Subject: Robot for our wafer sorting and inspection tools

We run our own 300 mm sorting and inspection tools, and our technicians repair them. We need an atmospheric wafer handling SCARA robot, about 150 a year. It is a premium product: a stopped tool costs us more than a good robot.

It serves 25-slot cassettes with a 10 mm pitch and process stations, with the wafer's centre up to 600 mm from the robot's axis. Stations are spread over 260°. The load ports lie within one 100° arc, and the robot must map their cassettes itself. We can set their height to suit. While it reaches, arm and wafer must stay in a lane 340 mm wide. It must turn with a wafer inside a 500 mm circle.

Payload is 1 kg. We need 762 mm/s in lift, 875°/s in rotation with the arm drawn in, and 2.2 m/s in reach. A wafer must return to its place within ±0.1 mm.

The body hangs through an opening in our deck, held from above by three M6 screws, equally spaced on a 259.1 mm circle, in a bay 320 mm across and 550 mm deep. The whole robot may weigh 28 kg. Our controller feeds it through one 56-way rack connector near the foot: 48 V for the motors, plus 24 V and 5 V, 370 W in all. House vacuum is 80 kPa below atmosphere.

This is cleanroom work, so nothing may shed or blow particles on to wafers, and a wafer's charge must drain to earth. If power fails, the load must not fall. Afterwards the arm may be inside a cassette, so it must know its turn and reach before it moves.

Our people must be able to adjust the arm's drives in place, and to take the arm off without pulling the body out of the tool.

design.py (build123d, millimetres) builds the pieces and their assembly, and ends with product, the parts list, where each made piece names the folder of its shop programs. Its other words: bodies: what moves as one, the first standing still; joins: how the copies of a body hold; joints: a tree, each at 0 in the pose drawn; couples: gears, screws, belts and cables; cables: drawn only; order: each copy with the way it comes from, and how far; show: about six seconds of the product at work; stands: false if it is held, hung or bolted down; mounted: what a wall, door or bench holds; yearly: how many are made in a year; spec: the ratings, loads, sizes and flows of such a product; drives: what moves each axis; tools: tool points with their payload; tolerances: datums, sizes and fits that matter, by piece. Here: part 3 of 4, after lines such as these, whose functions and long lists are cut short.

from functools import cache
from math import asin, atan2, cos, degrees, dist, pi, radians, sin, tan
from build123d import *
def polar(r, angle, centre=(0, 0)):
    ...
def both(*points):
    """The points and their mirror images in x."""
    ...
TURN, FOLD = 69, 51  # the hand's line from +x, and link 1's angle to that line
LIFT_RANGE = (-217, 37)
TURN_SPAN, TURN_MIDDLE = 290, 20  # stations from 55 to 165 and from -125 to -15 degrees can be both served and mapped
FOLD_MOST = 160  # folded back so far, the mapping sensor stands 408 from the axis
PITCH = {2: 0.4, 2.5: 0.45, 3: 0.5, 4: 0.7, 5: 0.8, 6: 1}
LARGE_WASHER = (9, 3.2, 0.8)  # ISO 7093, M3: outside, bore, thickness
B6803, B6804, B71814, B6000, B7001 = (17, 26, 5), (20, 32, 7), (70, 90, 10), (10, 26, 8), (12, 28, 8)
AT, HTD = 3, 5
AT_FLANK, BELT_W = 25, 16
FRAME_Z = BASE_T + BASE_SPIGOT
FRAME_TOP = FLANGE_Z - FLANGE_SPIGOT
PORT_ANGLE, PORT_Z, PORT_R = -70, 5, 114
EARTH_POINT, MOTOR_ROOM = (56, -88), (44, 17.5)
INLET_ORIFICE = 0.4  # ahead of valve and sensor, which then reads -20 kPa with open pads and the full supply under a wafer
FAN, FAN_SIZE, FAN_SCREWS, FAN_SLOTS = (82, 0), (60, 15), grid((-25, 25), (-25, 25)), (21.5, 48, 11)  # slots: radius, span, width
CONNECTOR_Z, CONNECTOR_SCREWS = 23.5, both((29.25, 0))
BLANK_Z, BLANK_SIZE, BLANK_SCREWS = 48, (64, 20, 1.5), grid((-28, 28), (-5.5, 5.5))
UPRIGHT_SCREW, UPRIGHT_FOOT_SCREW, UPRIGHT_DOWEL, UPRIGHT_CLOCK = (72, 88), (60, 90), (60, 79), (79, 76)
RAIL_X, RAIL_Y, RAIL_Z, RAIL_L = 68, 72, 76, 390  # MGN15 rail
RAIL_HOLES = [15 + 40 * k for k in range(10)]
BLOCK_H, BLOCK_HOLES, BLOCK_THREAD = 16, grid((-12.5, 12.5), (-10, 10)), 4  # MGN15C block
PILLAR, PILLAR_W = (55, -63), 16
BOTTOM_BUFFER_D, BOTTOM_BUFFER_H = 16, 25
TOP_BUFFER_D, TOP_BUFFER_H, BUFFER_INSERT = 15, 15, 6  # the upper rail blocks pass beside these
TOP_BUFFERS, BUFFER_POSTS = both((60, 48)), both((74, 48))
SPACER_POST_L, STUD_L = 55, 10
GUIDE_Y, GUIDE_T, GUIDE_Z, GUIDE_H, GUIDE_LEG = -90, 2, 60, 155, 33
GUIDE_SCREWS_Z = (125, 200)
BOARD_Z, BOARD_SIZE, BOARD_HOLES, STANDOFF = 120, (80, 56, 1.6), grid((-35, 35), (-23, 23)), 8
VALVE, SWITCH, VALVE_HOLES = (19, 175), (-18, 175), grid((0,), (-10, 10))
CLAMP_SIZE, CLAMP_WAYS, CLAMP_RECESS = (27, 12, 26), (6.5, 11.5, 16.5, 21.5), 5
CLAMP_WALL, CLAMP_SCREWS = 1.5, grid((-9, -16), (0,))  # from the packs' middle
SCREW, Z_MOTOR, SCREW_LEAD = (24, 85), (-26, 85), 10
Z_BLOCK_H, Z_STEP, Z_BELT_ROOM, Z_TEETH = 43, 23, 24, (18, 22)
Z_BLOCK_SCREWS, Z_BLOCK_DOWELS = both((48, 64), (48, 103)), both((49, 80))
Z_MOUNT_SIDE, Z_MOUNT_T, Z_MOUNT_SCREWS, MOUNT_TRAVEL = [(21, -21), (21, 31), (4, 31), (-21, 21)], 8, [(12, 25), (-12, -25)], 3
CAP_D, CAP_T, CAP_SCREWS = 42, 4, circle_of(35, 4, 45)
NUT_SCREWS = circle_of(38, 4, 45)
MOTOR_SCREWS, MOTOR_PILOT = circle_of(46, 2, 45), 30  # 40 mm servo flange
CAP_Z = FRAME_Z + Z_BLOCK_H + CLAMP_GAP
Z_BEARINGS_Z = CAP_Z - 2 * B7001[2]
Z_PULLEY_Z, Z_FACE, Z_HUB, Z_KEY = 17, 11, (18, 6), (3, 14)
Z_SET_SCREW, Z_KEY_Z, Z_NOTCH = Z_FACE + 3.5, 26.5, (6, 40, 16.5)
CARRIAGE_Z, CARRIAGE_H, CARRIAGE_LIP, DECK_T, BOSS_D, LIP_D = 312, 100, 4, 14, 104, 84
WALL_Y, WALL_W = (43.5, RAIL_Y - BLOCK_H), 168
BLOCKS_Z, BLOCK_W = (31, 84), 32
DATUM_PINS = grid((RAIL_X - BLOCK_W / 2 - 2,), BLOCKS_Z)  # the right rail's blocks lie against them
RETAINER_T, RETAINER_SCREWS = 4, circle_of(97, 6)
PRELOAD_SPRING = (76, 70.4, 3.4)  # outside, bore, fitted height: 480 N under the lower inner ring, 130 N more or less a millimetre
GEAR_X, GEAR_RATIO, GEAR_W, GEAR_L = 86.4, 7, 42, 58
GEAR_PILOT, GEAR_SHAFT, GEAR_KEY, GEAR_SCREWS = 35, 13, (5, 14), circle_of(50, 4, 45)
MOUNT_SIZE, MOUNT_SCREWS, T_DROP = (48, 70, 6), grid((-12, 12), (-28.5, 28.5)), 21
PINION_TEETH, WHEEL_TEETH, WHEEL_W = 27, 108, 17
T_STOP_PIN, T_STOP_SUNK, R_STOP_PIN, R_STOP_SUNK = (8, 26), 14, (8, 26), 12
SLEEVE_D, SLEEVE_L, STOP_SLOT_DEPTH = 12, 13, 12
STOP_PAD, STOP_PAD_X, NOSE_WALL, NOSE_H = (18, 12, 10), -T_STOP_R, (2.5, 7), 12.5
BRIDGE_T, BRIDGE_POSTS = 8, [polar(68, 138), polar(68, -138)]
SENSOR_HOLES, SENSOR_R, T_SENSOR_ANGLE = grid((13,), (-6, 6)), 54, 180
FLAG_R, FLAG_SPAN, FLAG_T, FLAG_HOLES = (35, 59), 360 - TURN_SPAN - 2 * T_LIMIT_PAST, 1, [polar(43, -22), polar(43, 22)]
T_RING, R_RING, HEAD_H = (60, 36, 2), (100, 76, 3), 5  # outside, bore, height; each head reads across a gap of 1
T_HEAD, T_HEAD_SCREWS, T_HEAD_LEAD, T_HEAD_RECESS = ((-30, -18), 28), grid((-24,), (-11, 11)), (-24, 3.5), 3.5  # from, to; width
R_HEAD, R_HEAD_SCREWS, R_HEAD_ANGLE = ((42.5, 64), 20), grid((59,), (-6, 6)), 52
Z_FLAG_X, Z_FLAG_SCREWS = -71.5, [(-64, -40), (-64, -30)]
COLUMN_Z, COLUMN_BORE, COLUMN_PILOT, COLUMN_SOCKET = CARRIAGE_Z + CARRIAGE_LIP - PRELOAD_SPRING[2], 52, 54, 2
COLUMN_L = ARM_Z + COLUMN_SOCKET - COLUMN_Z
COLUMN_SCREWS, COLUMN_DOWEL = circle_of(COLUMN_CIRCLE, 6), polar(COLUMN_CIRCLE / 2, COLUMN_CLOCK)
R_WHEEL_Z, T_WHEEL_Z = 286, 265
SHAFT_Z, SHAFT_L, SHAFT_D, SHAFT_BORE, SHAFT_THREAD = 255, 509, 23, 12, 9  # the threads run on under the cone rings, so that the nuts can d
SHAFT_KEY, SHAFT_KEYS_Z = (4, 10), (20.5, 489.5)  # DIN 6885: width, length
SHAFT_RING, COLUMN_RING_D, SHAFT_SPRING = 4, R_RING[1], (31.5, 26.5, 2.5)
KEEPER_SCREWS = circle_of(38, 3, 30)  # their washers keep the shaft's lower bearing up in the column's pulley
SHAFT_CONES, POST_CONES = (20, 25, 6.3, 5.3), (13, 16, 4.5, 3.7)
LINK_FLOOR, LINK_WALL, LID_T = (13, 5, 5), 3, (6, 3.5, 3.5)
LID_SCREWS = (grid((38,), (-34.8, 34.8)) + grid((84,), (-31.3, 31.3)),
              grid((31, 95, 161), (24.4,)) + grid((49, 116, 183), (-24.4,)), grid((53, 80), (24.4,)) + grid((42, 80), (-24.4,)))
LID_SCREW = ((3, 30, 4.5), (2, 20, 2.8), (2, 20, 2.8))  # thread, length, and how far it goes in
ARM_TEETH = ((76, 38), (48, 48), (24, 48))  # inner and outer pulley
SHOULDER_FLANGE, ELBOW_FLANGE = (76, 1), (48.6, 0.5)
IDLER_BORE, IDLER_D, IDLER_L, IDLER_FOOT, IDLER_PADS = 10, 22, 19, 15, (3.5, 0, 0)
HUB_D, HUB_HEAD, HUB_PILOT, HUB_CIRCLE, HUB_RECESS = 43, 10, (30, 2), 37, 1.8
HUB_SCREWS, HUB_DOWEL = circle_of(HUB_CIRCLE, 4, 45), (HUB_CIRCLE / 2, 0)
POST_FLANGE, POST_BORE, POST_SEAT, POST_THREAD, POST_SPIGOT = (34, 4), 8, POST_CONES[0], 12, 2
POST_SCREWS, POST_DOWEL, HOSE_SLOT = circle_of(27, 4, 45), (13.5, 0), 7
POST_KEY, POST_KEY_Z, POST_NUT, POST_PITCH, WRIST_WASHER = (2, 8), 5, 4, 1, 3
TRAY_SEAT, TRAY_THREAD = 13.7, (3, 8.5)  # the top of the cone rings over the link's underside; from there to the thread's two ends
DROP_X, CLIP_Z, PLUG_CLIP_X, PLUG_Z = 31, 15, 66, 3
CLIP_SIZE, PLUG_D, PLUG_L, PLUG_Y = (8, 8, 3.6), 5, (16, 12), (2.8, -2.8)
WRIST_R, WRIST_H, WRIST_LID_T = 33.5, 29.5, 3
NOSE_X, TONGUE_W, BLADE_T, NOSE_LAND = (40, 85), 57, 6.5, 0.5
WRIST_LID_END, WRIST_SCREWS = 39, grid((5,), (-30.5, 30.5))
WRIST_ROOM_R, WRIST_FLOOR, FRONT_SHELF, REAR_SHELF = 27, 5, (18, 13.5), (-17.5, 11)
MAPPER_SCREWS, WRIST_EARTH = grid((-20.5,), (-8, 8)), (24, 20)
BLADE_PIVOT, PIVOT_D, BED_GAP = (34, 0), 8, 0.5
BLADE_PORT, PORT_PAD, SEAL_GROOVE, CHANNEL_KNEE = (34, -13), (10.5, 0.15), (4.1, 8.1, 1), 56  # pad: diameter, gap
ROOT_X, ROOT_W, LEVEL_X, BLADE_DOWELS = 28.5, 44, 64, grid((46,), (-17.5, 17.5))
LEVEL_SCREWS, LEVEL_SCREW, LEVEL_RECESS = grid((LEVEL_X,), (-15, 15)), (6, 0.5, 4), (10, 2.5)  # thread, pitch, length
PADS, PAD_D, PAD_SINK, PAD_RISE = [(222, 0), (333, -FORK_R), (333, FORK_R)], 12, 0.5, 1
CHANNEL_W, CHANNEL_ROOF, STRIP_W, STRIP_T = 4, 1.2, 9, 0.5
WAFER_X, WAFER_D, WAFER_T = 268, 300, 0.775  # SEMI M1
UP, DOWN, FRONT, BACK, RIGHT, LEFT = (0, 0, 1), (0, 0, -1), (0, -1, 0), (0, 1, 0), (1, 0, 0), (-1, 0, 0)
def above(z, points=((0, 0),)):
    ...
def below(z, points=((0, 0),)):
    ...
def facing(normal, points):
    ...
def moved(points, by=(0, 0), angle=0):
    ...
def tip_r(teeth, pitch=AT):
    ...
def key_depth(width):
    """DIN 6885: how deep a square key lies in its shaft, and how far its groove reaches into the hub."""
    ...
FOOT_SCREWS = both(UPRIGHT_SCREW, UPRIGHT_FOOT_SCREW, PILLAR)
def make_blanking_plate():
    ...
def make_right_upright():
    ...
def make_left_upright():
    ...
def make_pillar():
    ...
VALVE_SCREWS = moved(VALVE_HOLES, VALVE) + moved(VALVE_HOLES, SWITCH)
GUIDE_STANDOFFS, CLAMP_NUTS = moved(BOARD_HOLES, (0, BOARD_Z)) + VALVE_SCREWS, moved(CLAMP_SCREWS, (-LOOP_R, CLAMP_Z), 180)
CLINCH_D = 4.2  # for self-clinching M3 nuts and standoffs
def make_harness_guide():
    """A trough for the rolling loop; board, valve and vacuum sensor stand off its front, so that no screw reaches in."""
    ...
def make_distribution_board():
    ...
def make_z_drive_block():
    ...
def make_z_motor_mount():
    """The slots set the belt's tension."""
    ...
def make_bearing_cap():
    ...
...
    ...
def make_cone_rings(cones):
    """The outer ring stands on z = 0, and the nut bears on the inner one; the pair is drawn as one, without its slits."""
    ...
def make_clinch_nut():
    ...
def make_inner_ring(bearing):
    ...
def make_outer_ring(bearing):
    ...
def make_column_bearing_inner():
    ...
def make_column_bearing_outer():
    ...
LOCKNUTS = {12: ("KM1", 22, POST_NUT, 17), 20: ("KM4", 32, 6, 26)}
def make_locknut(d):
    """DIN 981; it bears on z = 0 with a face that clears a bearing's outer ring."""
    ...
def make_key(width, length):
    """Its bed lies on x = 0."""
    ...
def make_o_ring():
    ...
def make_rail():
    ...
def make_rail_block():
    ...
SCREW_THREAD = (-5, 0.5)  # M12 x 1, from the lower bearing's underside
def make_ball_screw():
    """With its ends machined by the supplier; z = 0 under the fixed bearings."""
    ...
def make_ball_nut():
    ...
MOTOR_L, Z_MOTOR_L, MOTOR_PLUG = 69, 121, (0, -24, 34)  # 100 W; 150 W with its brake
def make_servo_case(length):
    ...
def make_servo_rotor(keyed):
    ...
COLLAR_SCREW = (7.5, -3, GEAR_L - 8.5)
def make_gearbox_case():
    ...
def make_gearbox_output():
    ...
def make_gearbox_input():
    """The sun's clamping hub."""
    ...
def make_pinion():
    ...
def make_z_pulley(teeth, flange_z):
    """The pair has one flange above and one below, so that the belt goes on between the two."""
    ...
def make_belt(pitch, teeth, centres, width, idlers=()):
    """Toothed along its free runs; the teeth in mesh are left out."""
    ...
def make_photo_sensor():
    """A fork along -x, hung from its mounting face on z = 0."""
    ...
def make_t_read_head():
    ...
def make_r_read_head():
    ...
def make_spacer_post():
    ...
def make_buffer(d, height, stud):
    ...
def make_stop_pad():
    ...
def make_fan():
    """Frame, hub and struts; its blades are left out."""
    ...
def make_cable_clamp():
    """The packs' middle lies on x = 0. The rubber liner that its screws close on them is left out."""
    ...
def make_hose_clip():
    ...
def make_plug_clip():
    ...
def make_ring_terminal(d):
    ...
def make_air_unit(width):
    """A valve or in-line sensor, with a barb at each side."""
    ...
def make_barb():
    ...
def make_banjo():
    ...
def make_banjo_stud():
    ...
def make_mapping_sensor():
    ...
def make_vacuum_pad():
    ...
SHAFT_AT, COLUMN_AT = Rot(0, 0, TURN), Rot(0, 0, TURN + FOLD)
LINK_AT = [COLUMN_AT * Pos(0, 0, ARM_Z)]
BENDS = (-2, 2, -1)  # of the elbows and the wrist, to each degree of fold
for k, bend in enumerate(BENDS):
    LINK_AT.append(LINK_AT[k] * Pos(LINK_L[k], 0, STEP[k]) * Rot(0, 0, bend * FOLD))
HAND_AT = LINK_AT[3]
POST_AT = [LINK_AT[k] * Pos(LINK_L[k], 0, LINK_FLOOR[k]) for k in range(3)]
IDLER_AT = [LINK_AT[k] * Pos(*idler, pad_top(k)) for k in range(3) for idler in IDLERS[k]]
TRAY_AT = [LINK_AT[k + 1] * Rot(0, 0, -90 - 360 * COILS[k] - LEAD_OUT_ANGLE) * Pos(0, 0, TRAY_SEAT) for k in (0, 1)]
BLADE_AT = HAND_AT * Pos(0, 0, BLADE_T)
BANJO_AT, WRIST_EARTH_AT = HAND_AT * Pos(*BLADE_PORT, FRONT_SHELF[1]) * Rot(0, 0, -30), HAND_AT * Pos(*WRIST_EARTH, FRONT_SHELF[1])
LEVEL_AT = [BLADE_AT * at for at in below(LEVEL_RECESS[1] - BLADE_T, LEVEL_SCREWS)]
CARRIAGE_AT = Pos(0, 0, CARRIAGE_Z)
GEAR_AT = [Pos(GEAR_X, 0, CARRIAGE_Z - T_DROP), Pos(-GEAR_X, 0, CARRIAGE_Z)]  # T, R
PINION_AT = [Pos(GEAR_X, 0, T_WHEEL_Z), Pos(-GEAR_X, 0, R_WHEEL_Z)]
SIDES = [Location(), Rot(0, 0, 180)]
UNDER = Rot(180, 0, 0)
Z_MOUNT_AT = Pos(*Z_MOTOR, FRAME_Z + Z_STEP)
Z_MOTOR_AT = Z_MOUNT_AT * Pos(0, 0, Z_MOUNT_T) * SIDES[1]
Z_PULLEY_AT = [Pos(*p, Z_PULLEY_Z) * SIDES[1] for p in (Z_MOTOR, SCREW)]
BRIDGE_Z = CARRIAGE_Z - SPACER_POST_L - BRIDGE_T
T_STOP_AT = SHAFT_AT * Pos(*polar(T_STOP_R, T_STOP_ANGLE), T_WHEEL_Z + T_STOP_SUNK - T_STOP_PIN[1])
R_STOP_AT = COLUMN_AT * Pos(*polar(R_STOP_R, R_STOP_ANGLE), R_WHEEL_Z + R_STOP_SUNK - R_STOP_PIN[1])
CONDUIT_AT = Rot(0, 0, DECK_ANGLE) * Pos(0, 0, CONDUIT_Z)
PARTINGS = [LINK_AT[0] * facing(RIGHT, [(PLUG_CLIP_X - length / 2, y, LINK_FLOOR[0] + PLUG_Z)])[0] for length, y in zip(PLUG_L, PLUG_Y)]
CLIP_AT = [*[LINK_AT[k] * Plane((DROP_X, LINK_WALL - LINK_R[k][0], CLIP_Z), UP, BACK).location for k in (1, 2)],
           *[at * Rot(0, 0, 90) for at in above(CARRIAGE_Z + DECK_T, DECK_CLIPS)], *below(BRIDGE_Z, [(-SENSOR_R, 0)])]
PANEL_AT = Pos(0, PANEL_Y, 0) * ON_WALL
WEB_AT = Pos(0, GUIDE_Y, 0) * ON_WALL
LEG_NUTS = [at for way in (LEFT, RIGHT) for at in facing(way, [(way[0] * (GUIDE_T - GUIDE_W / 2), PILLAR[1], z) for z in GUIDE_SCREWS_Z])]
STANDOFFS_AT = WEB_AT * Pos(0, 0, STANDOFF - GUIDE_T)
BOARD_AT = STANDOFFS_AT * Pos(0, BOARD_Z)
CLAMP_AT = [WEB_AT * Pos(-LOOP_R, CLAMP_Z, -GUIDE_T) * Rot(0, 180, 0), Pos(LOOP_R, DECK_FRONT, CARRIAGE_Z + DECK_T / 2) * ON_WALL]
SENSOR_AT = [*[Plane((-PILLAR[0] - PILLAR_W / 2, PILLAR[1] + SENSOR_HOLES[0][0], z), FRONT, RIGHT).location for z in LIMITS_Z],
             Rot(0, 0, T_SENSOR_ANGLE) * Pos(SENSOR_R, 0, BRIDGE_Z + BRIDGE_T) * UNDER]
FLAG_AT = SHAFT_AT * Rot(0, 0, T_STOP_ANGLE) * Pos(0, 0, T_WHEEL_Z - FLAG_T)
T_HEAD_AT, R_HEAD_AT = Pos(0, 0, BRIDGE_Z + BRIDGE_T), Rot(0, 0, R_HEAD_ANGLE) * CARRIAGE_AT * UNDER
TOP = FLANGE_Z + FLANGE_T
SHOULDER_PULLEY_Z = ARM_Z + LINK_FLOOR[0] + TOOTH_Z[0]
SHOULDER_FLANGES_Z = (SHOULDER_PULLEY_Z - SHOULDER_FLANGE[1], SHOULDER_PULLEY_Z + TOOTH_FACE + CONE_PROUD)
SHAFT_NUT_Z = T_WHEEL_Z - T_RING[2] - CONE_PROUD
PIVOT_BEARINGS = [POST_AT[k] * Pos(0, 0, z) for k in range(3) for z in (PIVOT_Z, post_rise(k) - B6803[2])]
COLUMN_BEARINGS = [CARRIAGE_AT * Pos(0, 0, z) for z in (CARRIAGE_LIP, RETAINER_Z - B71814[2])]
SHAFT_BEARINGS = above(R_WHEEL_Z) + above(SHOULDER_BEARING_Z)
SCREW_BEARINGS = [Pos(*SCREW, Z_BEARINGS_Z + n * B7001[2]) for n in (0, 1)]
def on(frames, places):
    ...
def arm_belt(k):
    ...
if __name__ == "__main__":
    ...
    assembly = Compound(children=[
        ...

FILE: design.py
        *[at * make_cap_screw(3, 20) for at in on(PANEL_AT * Pos(0, CONNECTOR_Z), above(12, CONNECTOR_SCREWS))],  # Connector screw
        PANEL_AT * Pos(0, BLANK_Z) * make_blanking_plate(),  # Blanking plate-1
        *[at * make_button_screw(2.5, 6) for at in on(PANEL_AT * Pos(0, BLANK_Z), above(BLANK_SIZE[2], BLANK_SCREWS))],  # Blanking screw
        Pos(*polar(PORT_R, PORT_ANGLE), FRAME_Z) * make_barb(),  # Inlet barb-1
        Pos(*EARTH_POINT, FRAME_Z) * make_ring_terminal(4),  # Earth terminal-1
        Pos(*EARTH_POINT, FRAME_Z + 0.8) * make_button_screw(4, 8),  # Earth screw-1
        Pos(*FAN, FRAME_Z) * make_fan(),  # Fan-1
        *[at * make_cap_screw(4, 25) for at in above(FRAME_Z + FAN_SIZE[1], moved(FAN_SCREWS, FAN))],  # Fan screw
        # frame
        Pos(0, 0, FRAME_Z) * make_right_upright(),  # Right upright-1
        Pos(0, 0, FRAME_Z) * make_left_upright(),  # Left upright-1
        *[Pos(x, y, FRAME_Z) * side * make_pillar() for (x, y), side in zip(both(PILLAR), reversed(SIDES))],  # Pillar
        *[at * make_dowel(5, 16) for at in above(FRAME_Z - 9, both(UPRIGHT_DOWEL)) + above(FRAME_TOP - 8, both(UPRIGHT_DOWEL)) + above(FRAME_Z - 8, both(UPRIGHT_CLOCK))],  # Frame dowel
        *[at * make_cap_screw(6, 16) for at in below(6.5, FOOT_SCREWS)],  # Base screw
        *[at * make_cap_screw(6, 25) for at in above(TOP - 6.5, both(UPRIGHT_SCREW))],  # Upright screw
        *[at * make_cap_screw(6, 20) for at in above(TOP - 12, both(PILLAR))],  # Pillar screw
        *[at * make_buffer(TOP_BUFFER_D, TOP_BUFFER_H, False) for at in below(FRAME_TOP, TOP_BUFFERS)],  # Top buffer
        *[at * make_sunk_screw(4, 25) for at in above(TOP, TOP_BUFFERS)],  # Buffer screw
        *[at * make_rail() for at in above(RAIL_Z, both((RAIL_X, RAIL_Y)))],  # Rail
        *[at * make_cap_screw(3, 12) for at in facing(FRONT, [(x, RAIL_Y - 5.5, RAIL_Z + z) for x in (RAIL_X, -RAIL_X) for z in RAIL_HOLES])],  # Rail screw
        *[Pos(x, RAIL_Y, CARRIAGE_Z + z) * make_rail_block() for x in (RAIL_X, -RAIL_X) for z in BLOCKS_Z],  # Rail block
        *[at * make_cap_screw(3, 16) for at in facing(FRONT, [(x, WALL_Y[0], CARRIAGE_Z + z) for x, z in BLOCK_SCREWS])],  # Block screw
        # Z drive
        Pos(0, 0, FRAME_Z) * make_z_drive_block(),  # Z drive block-1
        *[at * make_dowel(4, 12) for at in above(FRAME_Z - 6, Z_BLOCK_DOWELS)],  # Drive dowel
        *[at * make_cap_screw(4, 16) for at in below(5, Z_BLOCK_SCREWS)],  # Drive screw
        *[at * make_inner_ring(B7001) for at in SCREW_BEARINGS],  # Screw bearing inner
        *[at * make_outer_ring(B7001) for at in SCREW_BEARINGS],  # Screw bearing outer
        Pos(*SCREW, FRAME_TOP) * make_inner_ring(B6000),  # Top bearing inner-1
        Pos(*SCREW, FRAME_TOP) * make_outer_ring(B6000),  # Top bearing outer-1
        Pos(*SCREW, CAP_Z) * make_bearing_cap(),  # Bearing cap-1
        *[at * make_cap_screw(3, 10) for at in above(CAP_Z + CAP_T, moved(CAP_SCREWS, SCREW))],  # Cap screw
        Pos(*SCREW, Z_BEARINGS_Z) * SIDES[1] * make_ball_screw(),  # Ball screw-1
        Pos(*SCREW, CARRIAGE_Z) * make_ball_nut(),  # Ball nut-1
        *[at * make_cap_screw(5, 20) for at in below(CARRIAGE_Z - 10, moved(NUT_SCREWS, SCREW))],  # Nut screw
        Pos(*SCREW, Z_BEARINGS_Z) * UNDER * make_locknut(12),  # Screw locknut-1
        Z_MOUNT_AT * make_z_motor_mount(),  # Z motor mount-1
        *[at * make_cap_screw(4, 16) for at in on(Z_MOUNT_AT, above(Z_MOUNT_T, Z_MOUNT_SCREWS))],  # Z mount screw
        Z_MOTOR_AT * make_servo_case(Z_MOTOR_L),  # Z motor-1
        Z_MOTOR_AT * make_servo_rotor(True),  # Z rotor-1
        *[at * make_key(*Z_KEY) for at in on(Z_PULLEY_AT, [Pos(4 - key_depth(Z_KEY[0])[0], 0, Z_KEY_Z - Z_PULLEY_Z)])],  # Z key
        Z_PULLEY_AT[0] * make_z_pulley(Z_TEETH[0], -1),  # Z motor pulley-1
        Z_PULLEY_AT[1] * make_z_pulley(Z_TEETH[1], Z_FACE),  # Z screw pulley-1
        Pos(*Z_MOTOR, Z_PULLEY_Z + 1) * make_belt(HTD, Z_TEETH, SCREW[0] - Z_MOTOR[0], 9),  # Z belt-1
        *[at * make_spacer_post() for at in below(FRAME_Z, BUFFER_POSTS) + above(CARRIAGE_Z, BRIDGE_POSTS)],  # Spacer post
        *[at * make_buffer(BOTTOM_BUFFER_D, BOTTOM_BUFFER_H, True) for at in above(FRAME_Z + SPACER_POST_L, BUFFER_POSTS)],  # Bottom buffer
        # carriage
        CARRIAGE_AT * make_carriage(),  # Carriage-1
        *[at * make_dowel(4, 12) for at in facing(BACK, [(x, WALL_Y[1] - 8, CARRIAGE_Z + z) for x, z in DATUM_PINS])],  # Datum pin
        CONDUIT_AT * make_conduit(),  # Conduit-1
        *[at * make_column_bearing_inner() for at in COLUMN_BEARINGS],  # Column bearing inner
        *[at * make_column_bearing_outer() for at in COLUMN_BEARINGS],  # Column bearing outer
        COLUMN_BEARINGS[0] * Pos(0, 0, B71814[2]) * make_bearing_spacer(),  # Bearing spacer-1
        CARRIAGE_AT * Pos(0, 0, RETAINER_Z) * make_bearing_retainer(),  # Bearing retainer-1
        *[at * make_cap_screw(3, 10) for at in above(CARRIAGE_Z + RETAINER_Z + RETAINER_T, RETAINER_SCREWS)],  # Retainer screw
        GEAR_AT[0] * make_t_motor_mount(),  # T motor mount-1
        GEAR_AT[1] * make_r_motor_mount(),  # R motor mount-1
        *[at * make_cap_screw(4, 35) for at in on(GEAR_AT[0], below(-MOUNT_SIZE[2], MOUNT_SCREWS))],  # T mount screw
        *[at * make_cap_screw(4, 16) for at in on(GEAR_AT[1], below(-MOUNT_SIZE[2], MOUNT_SCREWS))],  # R mount screw
        *[at * make_gearbox_case() for at in GEAR_AT],  # Gearbox
        *[at * make_gearbox_output() for at in GEAR_AT],  # Gearbox output
        *[at * make_gearbox_input() for at in GEAR_AT],  # Gearbox input
        *[at * make_sunk_screw(4, 12) for at in on(GEAR_AT, below(-MOUNT_SIZE[2], GEAR_SCREWS))],  # Gearbox screw
        *[at * make_cap_screw(3, 10) for at in on(GEAR_AT, facing(FRONT, [COLLAR_SCREW]))],  # Collar screw
        *[at * make_servo_case(MOTOR_L) for at in on(GEAR_AT, above(GEAR_L))],  # Arm motor

        *[at * make_servo_rotor(False) for at in on(GEAR_AT, above(GEAR_L))],  # Arm rotor
        *[at * make_cap_screw(4, 12) for at in on(Z_MOTOR_AT, above(5, MOTOR_SCREWS)) + on(GEAR_AT, above(GEAR_L + 5, MOTOR_SCREWS))],  # Motor screw
        *[at * make_pinion() for at in PINION_AT],  # Pinion
        *[at * make_set_screw(4, 5) for at in on(Z_PULLEY_AT, facing(FRONT, [(0, -Z_HUB[0] / 2, Z_SET_SCREW)])) + on(PINION_AT, facing(FRONT, [(0, -GEAR_SHAFT / 2 - 5, WHEEL_W / 2)]))],  # Pulley set screw
        *[side * Pos(0, 0, z + (WHEEL_W - BELT_W) / 2) * make_belt(AT, (WHEEL_TEETH, PINION_TEETH), GEAR_X, BELT_W) for side, z in zip(SIDES, (T_WHEEL_Z, R_WHEEL_Z))],  # Drive belt
        # column and inner shaft
        COLUMN_AT * Pos(0, 0, COLUMN_Z) * make_column(),  # Column-1
        Pos(0, 0, COLUMN_Z) * make_ring(*PRELOAD_SPRING),  # Column wave spring-1
        COLUMN_AT * Pos(0, 0, R_WHEEL_Z) * make_column_pulley(),  # Column pulley-1
        *[at * make_dowel(4, 12) for z in (COLUMN_Z, COLUMN_Z + COLUMN_L) for at in on(COLUMN_AT, above(z - 6, [COLUMN_DOWEL]))],  # Column dowel
        *[at * make_cap_screw(4, 30) for at in on(COLUMN_AT, below(R_WHEEL_Z + 4.5, COLUMN_SCREWS))],  # Column pulley screw
        SHAFT_AT * Pos(0, 0, SHAFT_Z) * make_inner_shaft(),  # Inner shaft-1
        *[at * make_inner_ring(B6804) for at in SHAFT_BEARINGS],  # Shaft bearing inner
        *[at * make_outer_ring(B6804) for at in SHAFT_BEARINGS],  # Shaft bearing outer
        *[at * make_ring(*LARGE_WASHER) for at in on(COLUMN_AT, below(R_WHEEL_Z, KEEPER_SCREWS))],  # Keeper washer
        *[at * make_button_screw(3, 8) for at in on(COLUMN_AT, below(R_WHEEL_Z - LARGE_WASHER[2], KEEPER_SCREWS))],  # Keeper screw
        Pos(0, 0, SHOULDER_BEARING_Z - SHAFT_SPRING[2]) * make_ring(*SHAFT_SPRING),  # Wave washer-1
        *[Pos(0, 0, z - SHAFT_RING) * make_ring(23.5, 20.1, SHAFT_RING) for z in (R_WHEEL_Z, SHOULDER_FLANGES_Z[0])],  # Shaft spacer ring
        *[SHAFT_AT * Pos(B6804[0] / 2 - key_depth(4)[0], 0, SHAFT_Z + z) * make_key(*SHAFT_KEY) for z in SHAFT_KEYS_Z],  # Shaft key
        SHAFT_AT * Pos(0, 0, T_WHEEL_Z) * make_shaft_pulley(),  # Shaft pulley-1
        SHAFT_AT * Pos(0, 0, SHOULDER_PULLEY_Z) * make_shoulder_pulley(),  # Shoulder pulley-1
        *[Pos(0, 0, z) * make_shoulder_flange() for z in SHOULDER_FLANGES_Z],  # Shoulder flange
        *[at * make_cone_rings(SHAFT_CONES) for at in below(SHAFT_NUT_Z + SHAFT_CONES[2]) + above(SHOULDER_FLANGES_Z[1] - SHAFT_CONES[2])],  # Shaft clamping ring
        *[at * make_locknut(20) for at in below(SHAFT_NUT_Z) + above(SHOULDER_FLANGES_Z[1] + SHOULDER_FLANGE[1])],  # Shaft locknut
        # encoders, flags, sensors and stops
        Pos(0, 0, T_WHEEL_Z - T_RING[2]) * make_ring(T_RING[0], T_RING[1] + 0.04, T_RING[2]),  # T encoder ring-1
        Pos(0, 0, R_WHEEL_Z + WHEEL_W) * make_ring(R_RING[0], R_RING[1] + 0.04, R_RING[2]),  # R encoder ring-1
        T_HEAD_AT * make_t_read_head(),  # T encoder head-1
        R_HEAD_AT * make_r_read_head(),  # R encoder head-1
        *[at * make_cap_screw(3, 8) for at in below(BRIDGE_Z + T_HEAD_RECESS, T_HEAD_SCREWS)],  # T head screw
        *[at * make_cap_screw(3, 10) for at in on(R_HEAD_AT, above(HEAD_H, R_HEAD_SCREWS))],  # R head screw
        FLAG_AT * make_t_flag(),  # T flag-1
        Pos(Z_FLAG_X, Z_FLAG_Y, CARRIAGE_Z + DECK_T) * make_z_flag(),  # Z flag-1
        *[at * make_button_screw(3, 8) for at in on(FLAG_AT, below(0, FLAG_HOLES)) + above(CARRIAGE_Z + DECK_T + FLAG_T, Z_FLAG_SCREWS)],  # Flag screw
        *[at * make_photo_sensor() for at in SENSOR_AT],  # Limit sensor
        *[at * make_cap_screw(3, 20) for at in on(SENSOR_AT, below(-14, SENSOR_HOLES))],  # Sensor screw
        Pos(0, 0, BRIDGE_Z) * make_stop_bridge(),  # Stop bridge-1
        *[at * make_button_screw(6, 16) for at in below(BRIDGE_Z, BRIDGE_POSTS)],  # Bridge screw
        Pos(STOP_PAD_X, 0, BRIDGE_Z + STOP_PAD_Z) * make_stop_pad(),  # Stop pad-1
        T_STOP_AT * make_dowel(*T_STOP_PIN),  # T stop pin-1
        R_STOP_AT * make_dowel(*R_STOP_PIN),  # Stop pin-1
        R_STOP_AT * make_ring(SLEEVE_D, R_STOP_PIN[0] - 0.2, SLEEVE_L),  # Stop sleeve-1
        # harness guide
        Pos(0, GUIDE_Y, GUIDE_Z) * make_harness_guide(),  # Harness guide-1
        *[at * make_cap_screw(3, 20) for way in (RIGHT, LEFT) for at in facing(way, [(way[0] * (PILLAR[0] + PILLAR_W / 2), PILLAR[1], z) for z in GUIDE_SCREWS_Z])],  # Guide screw
        *[at * make_clinch_nut() for at in on(WEB_AT, above(0, CLAMP_NUTS)) + LEG_NUTS],  # Clinch nut
        *[at * make_ring(CLINCH_D, 3, STANDOFF) for at in on(WEB_AT, above(-GUIDE_T, GUIDE_STANDOFFS))],  # Board standoff
        BOARD_AT * make_distribution_board(),  # Distribution board-1
        *[at * make_button_screw(3, 8) for at in on(BOARD_AT, above(BOARD_SIZE[2], BOARD_HOLES))],  # Board screw
        STANDOFFS_AT * Pos(*VALVE) * make_air_unit(24),  # Vacuum valve-1
        STANDOFFS_AT * Pos(*SWITCH) * make_air_unit(14),  # Vacuum sensor-1
        *[at * make_cap_screw(3, 16) for at in on(STANDOFFS_AT, above(12, VALVE_SCREWS))],  # Valve screw
        *[at * make_cable_clamp() for at in CLAMP_AT],  # Cable clamp
        *[at * make_cap_screw(3, 25) for at in on(CLAMP_AT, above(CLAMP_SIZE[2] - CLAMP_RECESS, CLAMP_SCREWS))],  # Clamp screw
        # arm
        LINK_AT[0] * make_link_1(),  # Link 1-1
        LINK_AT[1] * make_link_2(),  # Link 2-1
        LINK_AT[2] * make_link_3(),  # Link 3-1
        LINK_AT[0] * Pos(0, 0, link_rim(0)) * make_link_1_lid(),  # Link 1 lid-1
        LINK_AT[1] * Pos(0, 0, link_rim(1)) * make_link_2_lid(),  # Link 2 lid-1
        LINK_AT[2] * Pos(0, 0, link_rim(2)) * make_link_3_lid(),  # Link 3 lid-1
        *[at * make_cap_screw(4, 16) for at in on(LINK_AT[0], above(LINK_FLOOR[0] - 4.5, COLUMN_SCREWS))],  # Shoulder screw
        *[at * make_cap_screw(*LID_SCREW[0][:2]) for at in on(LINK_AT[0], below(lid_screw_seat(0), LID_SCREWS[0]))],  # Long lid screw
        *[at * make_cap_screw(*LID_SCREW[k][:2]) for k in (1, 2) for at in on(LINK_AT[k], below(lid_screw_seat(k), LID_SCREWS[k]))],  # Lid screw
        POST_AT[0] * make_elbow_1_post(),  # Elbow 1 post-1
        POST_AT[1] * make_elbow_2_post(),  # Elbow 2 post-1
        POST_AT[2] * make_wrist_post(),  # Wrist post-1
        *[at * make_sunk_screw(3, 16) for at in on(POST_AT[0], below(-LINK_FLOOR[0], POST_SCREWS))],  # Long post screw
        *[at * make_sunk_screw(3, 8) for at in on(POST_AT[1:], below(-LINK_FLOOR[1], POST_SCREWS))],  # Post screw
        *[at * make_dowel(3, 8) for at in on(POST_AT, above(-4.5, [POST_DOWEL]))],  # Post dowel
        *[at * make_inner_ring(B6803) for at in PIVOT_BEARINGS],  # Pivot bearing inner
        *[at * make_outer_ring(B6803) for at in PIVOT_BEARINGS],  # Pivot bearing outer
        LINK_AT[1] * make_elbow_1_hub(),  # Elbow 1 hub-1
        LINK_AT[2] * make_elbow_2_hub(),  # Elbow 2 hub-1
        LINK_AT[3] * make_wrist_hub(),  # Wrist hub-1
        *[at * make_dowel(3, 8) for at in on(LINK_AT[1:], above(-4.5, [HUB_DOWEL]))],  # Hub dowel
        *[at * make_button_screw(3, 8) for at in on(LINK_AT[1:], above(WRIST_FLOOR - HUB_RECESS, HUB_SCREWS))],  # Hub screw
        PIVOT_BEARINGS[0] * Pos(0, 0, B6803[2]) * make_long_pivot_spacer(),  # Long pivot spacer-1
        *[at * Pos(0, 0, B6803[2]) * make_short_pivot_spacer() for at in PIVOT_BEARINGS[2::2]],  # Short pivot spacer
        *[POST_AT[k] * Pos(POST_SEAT / 2 - key_depth(2)[0], 0, post_rise(k) + POST_KEY_Z) * make_key(*POST_KEY) for k in (0, 1)],  # Post key
        POST_AT[0] * Pos(0, 0, post_rise(0)) * make_elbow_1_pulley(),  # Elbow 1 pulley-1
        POST_AT[1] * Pos(0, 0, post_rise(1)) * make_elbow_2_pulley(),  # Elbow 2 pulley-1
        *[POST_AT[k] * Pos(0, 0, post_rise(k) + ELBOW_TEETH_Z - ELBOW_FLANGE[1]) * make_elbow_flange() for k in (0, 1)],  # Elbow flange
        *[at * Pos(0, 0, -POST_CONES[2]) * make_cone_rings(POST_CONES) for at in TRAY_AT],  # Post clamping ring
        *[at * make_coil_tray() for at in TRAY_AT],  # Coil tray
        *[LINK_AT[k] * Pos(0, 0, link_rim(k) - RIM_REBATE) * make_coil_rim() for k in (1, 2)],  # Coil rim
        POST_AT[2] * Pos(0, 0, post_rise(2)) * make_ring(20, 12.1, WRIST_WASHER),  # Wrist spacer ring-1
        POST_AT[2] * Pos(0, 0, post_rise(2) + WRIST_WASHER) * make_locknut(POST_THREAD),  # Post locknut-1
        arm_belt(0),  # Link 1 belt-1
        arm_belt(1),  # Link 2 belt-1
        arm_belt(2),  # Link 3 belt-1
        *[at * make_ring(IDLER_FOOT, IDLER_BORE, IDLER_L) for at in IDLER_AT],  # Idler inner ring
        *[at * Pos(0, 0, 0.5) * make_ring(IDLER_D, IDLER_FOOT + 0.1, IDLER_L - 1) for at in IDLER_AT],  # Idler roller
        *[at * make_idler_stud() for at in IDLER_AT],  # Idler stud
        *[at * make_sunk_screw(4, 25) for at in on(LINK_AT[0], below(0, stud_holes(0)))],  # Long idler screw
        *[at * make_sunk_screw(4, 12) for k in (1, 2) for at in on(LINK_AT[k], below(0, stud_holes(k)))],  # Idler screw
        *[at * make_hose_clip() for at in CLIP_AT],  # Hose clip
        LINK_AT[0] * Pos(PLUG_CLIP_X, 0, LINK_FLOOR[0]) * make_plug_clip(),  # Plug clip-1
        PARTINGS[0] * make_ring(PLUG_D, 2.5, PLUG_L[0]),  # Mapping cable plug-1
        PARTINGS[1] * make_ring(PLUG_D, 3, PLUG_L[1]),  # Hose union-1
        # hand
        HAND_AT * make_wrist_housing(),  # Wrist housing-1
        HAND_AT * Pos(0, 0, WRIST_RIM) * make_wrist_lid(),  # Wrist lid-1
        *[at * make_cap_screw(2, 6) for at in on(HAND_AT, above(WRIST_H - 2.1, WRIST_SCREWS))],  # Wrist lid screw
        HAND_AT * Pos(0, 0, REAR_SHELF[1]) * make_mapping_sensor(),  # Mapping sensor-1
        *[at * make_cap_screw(3, 16) for at in on(HAND_AT, above(REAR_SHELF[1] + 11, MAPPER_SCREWS))],  # Mapping sensor screw
        WRIST_EARTH_AT * make_ring_terminal(3),  # Wrist earth terminal-1
        WRIST_EARTH_AT * Pos(0, 0, 0.8) * make_button_screw(3, 6),  # Wrist earth screw-1
        BANJO_AT * make_banjo(),  # Wrist barb-1
        BANJO_AT * make_banjo_stud(),  # Wrist barb stud-1
        BLADE_AT * Pos(*BLADE_PORT, (SEAL_GROOVE[2] + PORT_PAD[1]) / 2) * make_o_ring(),  # Port O-ring-1
        BLADE_AT * make_blade(),  # Blade-1
        BLADE_AT * Pos(0, 0, -BLADE_CHIN - STRIP_T) * make_channel_lid(),  # Channel lid-1
        *[at * make_dowel(3, 8) for at in on(HAND_AT, below(BED_Z + 4.5, BLADE_DOWELS))],  # Blade dowel
        *[at * make_ring(*LARGE_WASHER) for at in LEVEL_AT],  # Blade washer
        *[at * make_button_screw(3, 12) for at in on(BLADE_AT, below(BLADE_RECESS - BLADE_T, [BLADE_PIVOT])) + on(LEVEL_AT, above(LARGE_WASHER[2]))],  # Blade screw
        *[at * make_hollow_screw() for at in on(BLADE_AT, below(BED_GAP - LEVEL_SCREW[2], LEVEL_SCREWS))],  # Levelling screw
        *[at * make_vacuum_pad() for at in on(BLADE_AT, above(-PAD_SINK, PADS))],  # Vacuum pad
        BLADE_AT * Pos(WAFER_X, 0, PAD_RISE) * make_ring(WAFER_D, 0, WAFER_T),  # Wafer-1
    ])


# ======== The product

def copies(name, last, first=1):
    return [f"{name}-{n}" for n in range(first, last + 1)]


def made(name, material="aluminium 6061-T6", finish="aluminium", **more):
    return {name: {"folder": name.lower().replace(" ", "_"), "material": material, "finish": finish, **more}}


def bought(name, what, **more):
    return {name: {"bought": what, **more}}


def thread(d, start, end, male=False, pitch=None):
    return {"male": male, "d": d, "pitch": pitch or PITCH[d], "from": list(start), "to": list(end)}


def threads(d, points, z0, z1):
    return [thread(d, (x, y, z0), (x, y, z1)) for x, y in points]


def point(frame, *local):
    return [round(v, 3) for v in (frame * Pos(*local)).position]


def way(frame, *local):
    return [round(b - a, 4) for a, b in zip(point(frame, 0, 0, 0), point(frame, *local))]


BLACK, SHEET, STRONG, STAINLESS = "#2c2d2b anodised", "aluminium 5052-H32", "aluminium 7075-T6", "stainless steel 303"
BRIGHT = {"finish": "stainless steel"}
DARK = {"finish": "blackened steel"}
STEEL = {"material": "steel C45", "finish": "steel"}
ALLOY = {"material": "aluminium 6061-T6", "finish": "aluminium"}
URETHANE = {"material": "TPU", "finish": "#c98a2b plastic"}
BELT = {"material": "TPU", "finish": "black rubber"}
SERVO = "AC servo motor 100 W 48 V, 0.32 Nm, 0.95 Nm peak, 5000 rpm, with 8192-count encoder"
BRAKED_SERVO = "AC servo motor 150 W 48 V, 0.48 Nm, 1.43 Nm peak, 6000 rpm, with 8192-count encoder and 24 V 6 W spring-applied brake 0.48 Nm"
GEARBOX = f"planetary gearbox {GEAR_RATIO}:1, size {GEAR_W}, 3 arcmin, 19 Nm, 780 N on its shaft"
RING_ENCODER = "absolute inductive ring encoder, 20 bit, 5 V 0.1 A, gap 0.5 to 1.5: ring {1} x {0} x {2} and read head with lead"
BALL_SCREW = f"ball screw 16 x {SCREW_LEAD} with flanged nut, rated for 80000 mm/min of diameter times speed"
GUIDE = "linear guide MGN15, profile rail with two blocks"
IDLER = f"sealed belt idler roller on ball bearings, {IDLER_BORE} x {IDLER_D} x {IDLER_L}"
BANJO = "swivel barb fitting M3 with gaskets, for 2 mm hose"

# Locknuts, set screws and all screws on the carriage and in the arm go in with medium thread lock.
PIECES = [
    *[made(name, finish=BLACK) for name in ("Base", "Top flange", "Seam strip", "Connector panel", "Column", "Link 1", "Link 2", "Link 3", "Link 1 lid", "Link 2 lid", "Link 3 lid", "Elbow 1 hub", "Elbow 2 hub", "Wrist hub", "Wrist housing", "Wrist lid")],
    made("Blade", finish=BLACK, threads=[thread(LEVEL_SCREW[0], (*p, 0), (*p, LEVEL_RECESS[1] - BLADE_T), pitch=LEVEL_SCREW[1]) for p in LEVEL_SCREWS]),
    *[made(name, SHEET, BLACK) for name in ("Front cover", "Rear cover", "Blanking plate", "Channel lid")],
    *[made(name) for name in ("Right upright", "Left upright", "Pillar", "Z drive block", "Z motor mount", "Bearing cap", "Carriage", "Bearing spacer", "Bearing retainer", "T motor mount", "R motor mount", "Stop bridge",
                              "Column pulley", "Shaft pulley", "Shoulder pulley", "Elbow 1 pulley", "Long pivot spacer", "Short pivot spacer")],
    made("Elbow 2 pulley", STRONG),  # its thin rim bears the cone rings' pressure
    made("Inner shaft", STAINLESS, "stainless steel", threads=[thread(B6804[0], (0, 0, end), (0, 0, abs(end - SHAFT_THREAD)), True, 1) for end in (0, SHAFT_L)]),
    *[made(name, STAINLESS, "stainless steel", threads=[thread(POST_THREAD, *[(0, 0, z) for z in post_thread(k)], True, POST_PITCH)]) for k, name in enumerate(("Elbow 1 post", "Elbow 2 post", "Wrist post"))],
    made("Idler stud", STAINLESS, "stainless steel"),
    made("Coil tray", STRONG, threads=[thread(POST_THREAD, (0, 0, TRAY_THREAD[0]), (0, 0, TRAY_FLOOR), pitch=POST_PITCH)]),
    made("Coil rim", SHEET),
    *[made(name, "stainless steel 304", "stainless steel") for name in ("T flag", "Z flag", "Shoulder flange", "Elbow flange", "Conduit")],
    made("Name plate", SHEET, "#55564f anodised"),
    made("Harness guide", SHEET),
    made("Distribution board", "FR4", "green plastic"),
    *[bought(name, what, **BRIGHT) for name, what in {
        "Cover screw": "ISO7380 M3x8", "Connector screw": "ISO4762 M3x20", "Blanking screw": "ISO7380 M2.5x6", "Upright screw": "ISO4762 M6x25", "Foot screw": "ISO4762 M3x12", "Base screw": "ISO4762 M6x16",
        "Rail screw": "ISO4762 M3x12", "Block screw": "ISO4762 M3x16", "Drive screw": "ISO4762 M4x16", "Cap screw": "ISO4762 M3x10", "Nut screw": "ISO4762 M5x20", "Retainer screw": "ISO4762 M3x10",
        "T mount screw": "ISO4762 M4x35", "R mount screw": "ISO4762 M4x16", "Gearbox screw": "ISO10642 M4x12", "Motor screw": "ISO4762 M4x12", "Pulley set screw": "ISO4026 M4x5", "Column pulley screw": "ISO4762 M4x30",
        "Keeper screw": "ISO7380 M3x8", "Flag screw": "ISO7380 M3x8", "Sensor screw": "ISO4762 M3x20", "Guide screw": "ISO4762 M3x20", "Board screw": "ISO7380 M3x8", "Valve screw": "ISO4762 M3x16", "Z mount screw": "ISO4762 M4x16", "Bridge screw": "ISO7380 M6x16", "Earth screw": "ISO7380 M4x8",
        "Clamp screw": "ISO4762 M3x25", "Shoulder screw": "ISO4762 M4x16", "Long lid screw": "ISO4762 M3x30", "Lid screw": "ISO4762 M2x20", "Long post screw": "ISO10642 M3x16", "Post screw": "ISO10642 M3x8",
        "Hub screw": "ISO7380 M3x8", "Collar screw": "ISO4762 M3x10", "Idler screw": "ISO10642 M4x12", "Mapping sensor screw": "ISO4762 M3x16", "Blade screw": "ISO7380 M3x12", "T head screw": "ISO4762 M3x8", "R head screw": "ISO4762 M3x10",
        "Long idler screw": "ISO10642 M4x25", "Name plate screw": "ISO7380 M2.5x6", "Fan screw": "ISO4762 M4x25", "Wrist earth screw": "ISO7380 M3x6", "Datum pin": "ISO2338 4x12", "Hub dowel": "ISO2338 3x8", "Blade dowel": "ISO2338 3x8",
        "Frame dowel": "ISO2338 5x16", "Drive dowel": "ISO2338 4x12", "Column dowel": "ISO2338 4x12", "Post dowel": "ISO2338 3x8", "Stop pin": "ISO2338 8x26", "Board standoff": "STANDOFF M3x8", "Clinch nut": "CLINCH M3"}.items()],
    *[bought(name, what, **DARK) for name, what in {"Pillar screw": "ISO4762 M6x20", "Buffer screw": "ISO10642 M4x25", "Wrist lid screw": "ISO4762 M2x6"}.items()],
    *[bought(f"{name} {ring}", what, **STEEL) for ring in ("inner", "outer") for name, what in {
        "Pivot bearing": "BEARING 6803", "Shaft bearing": "BEARING 6804", "Top bearing": "BEARING 6000",
        "Column bearing": "angular-contact ball bearing 71814, 70 x 90 x 10, of a pair set back to back", "Screw bearing": "angular-contact ball bearing 7001, 12 x 28 x 8"}.items()],
    bought("Rail", GUIDE, grams=410, **STEEL),
    bought("Rail block", GUIDE, grams=60, threads=[thread(3, (x, -BLOCK_H, z), (x, BLOCK_THREAD - BLOCK_H, z)) for x, z in BLOCK_HOLES], **STEEL),
    bought("Ball screw", BALL_SCREW, grams=620, threads=[thread(12, (0, 0, SCREW_THREAD[0]), (0, 0, SCREW_THREAD[1]), True, 1)], **STEEL),
    bought("Ball nut", BALL_SCREW, grams=230, **STEEL),
    bought("Z motor", BRAKED_SERVO, grams=700, material="aluminium 6061-T6", finish="#1e1e20 paint"),
    bought("Z rotor", BRAKED_SERVO, grams=130, **STEEL),
    bought("Arm motor", SERVO, grams=320, material="aluminium 6061-T6", finish="#1e1e20 paint"),
    bought("Arm rotor", SERVO, grams=100, **STEEL),
    bought("Gearbox", GEARBOX, grams=430, threads=threads(4, GEAR_SCREWS, 0, 8) + threads(4, MOTOR_SCREWS, GEAR_L, GEAR_L - 9), **STEEL),
    bought("Gearbox output", GEARBOX, grams=110, **STEEL),
    bought("Gearbox input", GEARBOX, grams=45, threads=[thread(3, (COLLAR_SCREW[0], 0.5, COLLAR_SCREW[2]), (COLLAR_SCREW[0], 9, COLLAR_SCREW[2]))], **STEEL),
    *[bought(name, f"keyed timing pulley HTD 5M with hub and one flange, {teeth} teeth", threads=[thread(4, (0, -Z_HUB[0] / 2, Z_SET_SCREW), (0, -4, Z_SET_SCREW))], **ALLOY)
      for name, teeth in zip(("Z motor pulley", "Z screw pulley"), Z_TEETH)],
    bought("Pinion", f"flanged zero-gap timing pulley AT3, {PINION_TEETH} teeth", threads=[thread(4, (0, -tip_r(PINION_TEETH), WHEEL_W / 2), (0, -GEAR_SHAFT / 2, WHEEL_W / 2))], **ALLOY),
    bought("Z belt", "steel-corded polyurethane timing belt HTD 5M, 200 long, 9 wide", **BELT),
    # Each bears 790 N on twelve teeth, and may be bent back round a 20 mm roller.
    *[bought(name, f"steel-corded polyurethane timing belt AT3, high-power grade, {length} long, {BELT_W} wide", **BELT) for name, length in {
        "Drive belt": 393, "Link 1 belt": 390, "Link 2 belt": 564, "Link 3 belt": 327}.items()],
    bought("Idler inner ring", IDLER, **STEEL),
    bought("Idler roller", IDLER, **STEEL),
    *[bought(name, f"slotted bearing locknut {LOCKNUTS[d][0]}, M{d} x 1", threads=[thread(d, (0, 0, 0), (0, 0, LOCKNUTS[d][2]), pitch=1)], **STEEL)
      for name, d in (("Screw locknut", 12), ("Shaft locknut", 20), ("Post locknut", POST_THREAD))],
    bought("Shaft key", "parallel key DIN 6885 A 4 x 4 x 10", **STEEL),
    bought("Z key", "parallel key DIN 6885 A 3 x 3 x 14", **STEEL),  # as 40 mm servos have on their 8 mm shafts
    bought("Post key", "parallel key DIN 6885 A 2 x 2 x 8", **STEEL),
    *[bought(name, "slit cone clamping ring pair {} x {} x {}".format(*cones), **STEEL) for name, cones in (("Shaft clamping ring", SHAFT_CONES), ("Post clamping ring", POST_CONES))],
    bought("Wave washer", "crest-to-crest bearing preload wave spring {1} x {0}, 6 high when free, 1.2 when solid, 80 N at {2} mm".format(*SHAFT_SPRING), grams=2, material="spring steel", finish="steel"),
    bought("Column wave spring", "nested bearing preload wave spring {1} x {0}, 7 high when free, 2.8 when solid, 480 N at {2} mm".format(*PRELOAD_SPRING), grams=14, material="spring steel", finish="steel"),
    bought("Levelling screw", "hollow slotted levelling screw M{} x {}, {} long, bore 3.4".format(*LEVEL_SCREW), material=STAINLESS, **BRIGHT,
           threads=[thread(LEVEL_SCREW[0], (0, 0, 0), (0, 0, -LEVEL_SCREW[2]), True, LEVEL_SCREW[1])]),
    *[bought(name, "large washer ISO 7093 M3, {1} x {0} x {2}".format(*LARGE_WASHER), material=STAINLESS, **BRIGHT) for name in ("Blade washer", "Keeper washer")],
    bought("Shaft spacer ring", "bearing spacer ring 20 x 23.5 x 4", **STEEL),
    bought("Wrist spacer ring", "bearing spacer ring 12 x 20 x 3", **STEEL),
    bought("Top buffer", f"urethane buffer {TOP_BUFFER_D} x {TOP_BUFFER_H}, 95 Shore A, with M4 insert", threads=threads(4, [(0, 0)], 0, BUFFER_INSERT), **URETHANE),
    bought("Bottom buffer", f"urethane buffer {BOTTOM_BUFFER_D} x {BOTTOM_BUFFER_H}, 95 Shore A, with M6 stud", threads=[thread(6, (0, 0, 0), (0, 0, -STUD_L), True)], **URETHANE),
    bought("Stop sleeve", f"urethane buffer sleeve {SLEEVE_D} x {SLEEVE_L}, 95 Shore A, for an 8 mm pin", **URETHANE),
    bought("Stop pad", "urethane buffer block {} x {} x {}, 95 Shore A".format(*STOP_PAD), **URETHANE),
    bought("T stop pin", "hardened dowel pin ISO 8734, {} x {}".format(*T_STOP_PIN), material="bearing steel 100Cr6", finish="steel"),
    bought("Fan", "axial fan 60 x 15, 24 V 2 W, 30 m3/h", grams=45, material="PBT-GF30", finish="black plastic"),  # draws the drum's air down and out, faster than the column displaces it
    bought("Spacer post", f"hexagon standoff M6 x {SPACER_POST_L}, male and female", threads=[thread(6, (0, 0, 0), (0, 0, STUD_L), True), *threads(6, [(0, 0)], -SPACER_POST_L, STUD_L + 2 - SPACER_POST_L)], **STEEL),
    bought("Limit sensor", "slotted photoelectric sensor 24 V 15 mA, NPN, with lead", grams=8, material="PBT-GF30", finish="black plastic"),
    *[bought(f"{axis} encoder ring", RING_ENCODER.format(*ring), material="FR4", finish="green plastic") for axis, ring in (("T", T_RING), ("R", R_RING))],

    bought("T encoder head", RING_ENCODER.format(*T_RING), grams=6, threads=threads(3, T_HEAD_SCREWS, 0, HEAD_H), **ALLOY),
    bought("R encoder head", RING_ENCODER.format(*R_RING), grams=7, **ALLOY),
    bought("Mapping sensor", "reflective laser wafer mapping sensor 24 V 30 mA", grams=15, material="PC", finish="#5c1420 plastic"),
    bought("Vacuum valve", "three-port solenoid vacuum valve 24 V 1 W", grams=30, material="PBT-GF30", finish="light grey plastic"),
    bought("Vacuum sensor", "in-line vacuum sensor 0 to -100 kPa, 24 V 15 mA", grams=12, material="PBT-GF30", finish="dark grey plastic"),
    *[bought(name, what, material="brass C360", finish="brass", threads=[thread(3, (0, 0, 0), (0, 0, -3), True)]) for name, what in (("Inlet barb", f"restrictor barb fitting M3 with {INLET_ORIFICE} mm orifice and gasket, for 3 mm hose"), ("Wrist barb stud", BANJO))],
    bought("Wrist barb", BANJO, material="brass C360", finish="brass"),
    bought("Connector", "56-way rack and panel connector, 8.5 A a contact, with centre lock", grams=45, material="PBT-GF30", finish="#12a383 plastic"),
    bought("Cable clamp", "flat-cable clamp with rubber liner", material="PP", finish="black plastic"),
    bought("Hose clip", "self-adhesive cable clip", material="ABS", finish="black plastic"),
    bought("Plug clip", "self-adhesive twin snap clip for 5 mm", material="PA6", finish="black plastic"),
    bought("Hose union", "reducing hose union, 3 to 2 mm", material="brass C360", finish="brass"),
    bought("Mapping cable plug", "keyed in-line cable plug and socket, 4 poles", material="PBT-GF30", finish="black plastic"),
    *[bought(name, f"crimp ring terminal M{d}", material="copper", finish="tin") for name, d in (("Earth terminal", 4), ("Wrist earth terminal", 3))],
    bought("Port O-ring", "ORING 4x1.5", material="rubber FKM"),
    bought("Vacuum pad", "conductive wafer vacuum pad 12 mm", material="PPS-GF40", finish="#6b6257 plastic"),
    bought("Wafer", "silicon wafer 300 mm", grams=128, material="glass", finish="#a9b0c6 paint", prop=True),
]


def link_body(k):
    """What every link carries: its lid, belt, idler studs and the post at its far end."""
    n = k + 1
    return [f"Link {n}-1", f"Link {n} lid-1", f"Link {n} belt-1", POSTS[k], f"Post dowel-{n}", POST_NUTS[k], *copies("Pivot bearing inner", 2 * n, 2 * n - 1),
            *copies("Idler inner ring", 2 * n, 2 * n - 1), *copies("Idler stud", 2 * n, 2 * n - 1), *IDLER_SCREW_COPIES[k], PIVOT_SPACERS[k], *POST_SCREW_COPIES[k], *LID_SCREW_COPIES[k]]


def hub_body(k):
    return [HUBS[k], f"Hub dowel-{k + 1}", *copies("Hub screw", 4 * k + 4, 4 * k + 1), *copies("Pivot bearing outer", 2 * k + 2, 2 * k + 1)]


UPRIGHTS = ["Right upright-1", "Left upright-1"]
HUBS = ["Elbow 1 hub-1", "Elbow 2 hub-1", "Wrist hub-1"]
FIXED_PULLEYS = ["Shoulder pulley-1", "Elbow 1 pulley-1", "Elbow 2 pulley-1"]
POSTS = ["Elbow 1 post-1", "Elbow 2 post-1", "Wrist post-1"]
POST_NUTS = [*copies("Coil tray", 2), "Post locknut-1"]
PIVOT_SPACERS = ["Long pivot spacer-1", *copies("Short pivot spacer", 2)]
POST_SCREW_COPIES = [copies("Long post screw", 4), copies("Post screw", 4), copies("Post screw", 8, 5)]
LID_SCREW_COPIES = [copies("Long lid screw", 4), copies("Lid screw", 6), copies("Lid screw", 10, 7)]
IDLER_SCREW_COPIES = [copies("Long idler screw", 2), copies("Idler screw", 2), copies("Idler screw", 4, 3)]
ARM_JOINTS = ["R", "elbow 1", "elbow 2", "wrist"]
ARM_BODIES = ["link 1", "link 2", "link 3", "hand"]

BODIES = {
    "frame": ["Base-1"],
    "carriage": ["Carriage-1", *copies("Datum pin", 2), *copies("Rail block", 4), *copies("Block screw", 16), "Ball nut-1", *copies("Nut screw", 4), *copies("Column bearing outer", 2), "Bearing spacer-1", "Bearing retainer-1", *copies("Retainer screw", 6),
                 "T motor mount-1", "R motor mount-1", *copies("T mount screw", 4), *copies("R mount screw", 4), *copies("Gearbox", 2), *copies("Gearbox screw", 8), *copies("Arm motor", 2), *copies("Motor screw", 6, 3),
                 *copies("Drive belt", 2), "Z flag-1", *copies("Flag screw", 4, 3), "Limit sensor-3", *copies("Sensor screw", 6, 5), *copies("Spacer post", 4, 3), "Stop bridge-1", "Stop pad-1", *copies("Bridge screw", 2),
                 "Cable clamp-2", *copies("Clamp screw", 4, 3), "Conduit-1", *copies("Hose clip", 5, 3), "T encoder head-1", "R encoder head-1", *copies("T head screw", 2), *copies("R head screw", 2)],
    "inner shaft": ["Inner shaft-1", *copies("Shaft bearing inner", 2), *copies("Shaft spacer ring", 2), *copies("Shaft key", 2), *copies("Shaft locknut", 2), "Shaft pulley-1", "Shoulder pulley-1", *copies("Shoulder flange", 2),
                    *copies("Shaft clamping ring", 2), "T encoder ring-1", "T flag-1", *copies("Flag screw", 2), "T stop pin-1"],
    "link 1": [*link_body(0), "Column-1", *copies("Column bearing inner", 2), "Column wave spring-1", "Column pulley-1", *copies("Column dowel", 2), *copies("Column pulley screw", 6), *copies("Shoulder screw", 6),
               *copies("Shaft bearing outer", 2), *copies("Keeper washer", 3), *copies("Keeper screw", 3), "Wave washer-1", "R encoder ring-1", "Stop pin-1", "Stop sleeve-1", "Post key-1", "Post clamping ring-1", "Elbow 1 pulley-1", "Elbow flange-1", "Plug clip-1", "Mapping cable plug-1", "Hose union-1"],
    "link 2": [*link_body(1), *hub_body(0), "Post key-2", "Post clamping ring-2", "Elbow 2 pulley-1", "Elbow flange-2", "Coil rim-1", "Hose clip-1"],
    "link 3": [*link_body(2), *hub_body(1), "Wrist spacer ring-1", "Coil rim-2", "Hose clip-2"],
    "hand": ["Wrist housing-1", *hub_body(2), "Wrist lid-1", *copies("Wrist lid screw", 2), "Mapping sensor-1", *copies("Mapping sensor screw", 2), "Wrist earth terminal-1", "Wrist earth screw-1", "Wrist barb-1", "Wrist barb stud-1", "Port O-ring-1",
             "Blade-1", "Channel lid-1", *copies("Blade dowel", 2), *copies("Blade screw", 3), *copies("Blade washer", 2), *copies("Levelling screw", 2), *copies("Vacuum pad", 3), "Wafer-1"],
    "ball screw": ["Ball screw-1", *copies("Screw bearing inner", 2), "Top bearing inner-1", "Screw locknut-1", "Z key-2", "Z screw pulley-1", "Pulley set screw-2"],
    "Z rotor": ["Z rotor-1", "Z key-1", "Z motor pulley-1", "Pulley set screw-1"],
    **{f"{axis} pinion": [f"Gearbox output-{n}", f"Pinion-{n}", f"Pulley set screw-{n + 2}"] for n, axis in ((1, "T"), (2, "R"))},
    **{f"{axis} rotor": [f"Arm rotor-{n}", f"Gearbox input-{n}", f"Collar screw-{n}"] for n, axis in ((1, "T"), (2, "R"))},
    **{f"idler {n + 1}": [f"Idler roller-{n + 1}"] for n in range(6)},
}


def hinge(name, fixed, moving, frame, **more):
    return {"name": name, "type": "hinge", "on": fixed, "moves": moving, "at": point(frame, 0, 0, 0), "axis": UP, **more}


TURN_RANGE = [TURN_MIDDLE - TURN + side * TURN_SPAN / 2 for side in (-1, 1)]
FOLD_RANGE = [-FOLD, FOLD_MOST - FOLD]
JOINTS = [
    {"name": "Z", "type": "slide", "on": "frame", "moves": "carriage", "at": [0, 0, CARRIAGE_Z], "axis": UP, "range": LIFT_RANGE},
    hinge("T", "carriage", "inner shaft", Pos(0, 0, R_WHEEL_Z), range=TURN_RANGE),
    hinge("R", "inner shaft", "link 1", LINK_AT[0], range=FOLD_RANGE),
    *[hinge(ARM_JOINTS[k + 1], ARM_BODIES[k], ARM_BODIES[k + 1], LINK_AT[k + 1], range=sorted(BENDS[k] * end for end in FOLD_RANGE)) for k in range(3)],
    hinge("ball screw", "frame", "ball screw", Pos(*SCREW, Z_BEARINGS_Z)),
    hinge("Z rotor", "frame", "Z rotor", Z_MOTOR_AT),
    *[hinge(f"{axis} {part}", "carriage", f"{axis} {part}", at * Pos(0, 0, z)) for axis, at in zip("TR", GEAR_AT) for part, z in (("pinion", 0), ("rotor", GEAR_L))],
    *[hinge(f"idler {n + 1}", ARM_BODIES[n // 2], f"idler {n + 1}", at) for n, at in enumerate(IDLER_AT)],
]

BELT_RATIO = WHEEL_TEETH / PINION_TEETH
COUPLES = [
    {"follows": "ball screw", "drive": "Z", "ratio": -360 / SCREW_LEAD, "between": ["Ball screw-1", "Ball nut-1"], "unit": True},
    {"follows": "Z rotor", "drive": "ball screw", "ratio": Z_TEETH[1] / Z_TEETH[0], "between": ["Z motor pulley-1", "Z screw pulley-1"], "belt": "Z belt-1"},
    # The R pinion turns with the column, so with T and R together; only its share of R is listed
    *[{"follows": f"{axis} pinion", "drive": axis, "ratio": BELT_RATIO, "between": [f"Pinion-{n}", wheel], "belt": f"Drive belt-{n}"} for n, axis, wheel in ((1, "T", "Shaft pulley-1"), (2, "R", "Column pulley-1"))],
    *[{"follows": f"{axis} rotor", "drive": f"{axis} pinion", "ratio": GEAR_RATIO, "between": [f"Gearbox input-{n}", f"Gearbox output-{n}"], "unit": True} for n, axis in ((1, "T"), (2, "R"))],
    # Each link carries its belt round a pulley that is fast to the body before it, so the next joint turns the other way.
    *[{"follows": ARM_JOINTS[k + 1], "drive": ARM_JOINTS[k], "ratio": -ARM_TEETH[k][0] / ARM_TEETH[k][1], "between": [HUBS[k], FIXED_PULLEYS[k]], "belt": f"Link {k + 1} belt-1"} for k in range(3)],
]
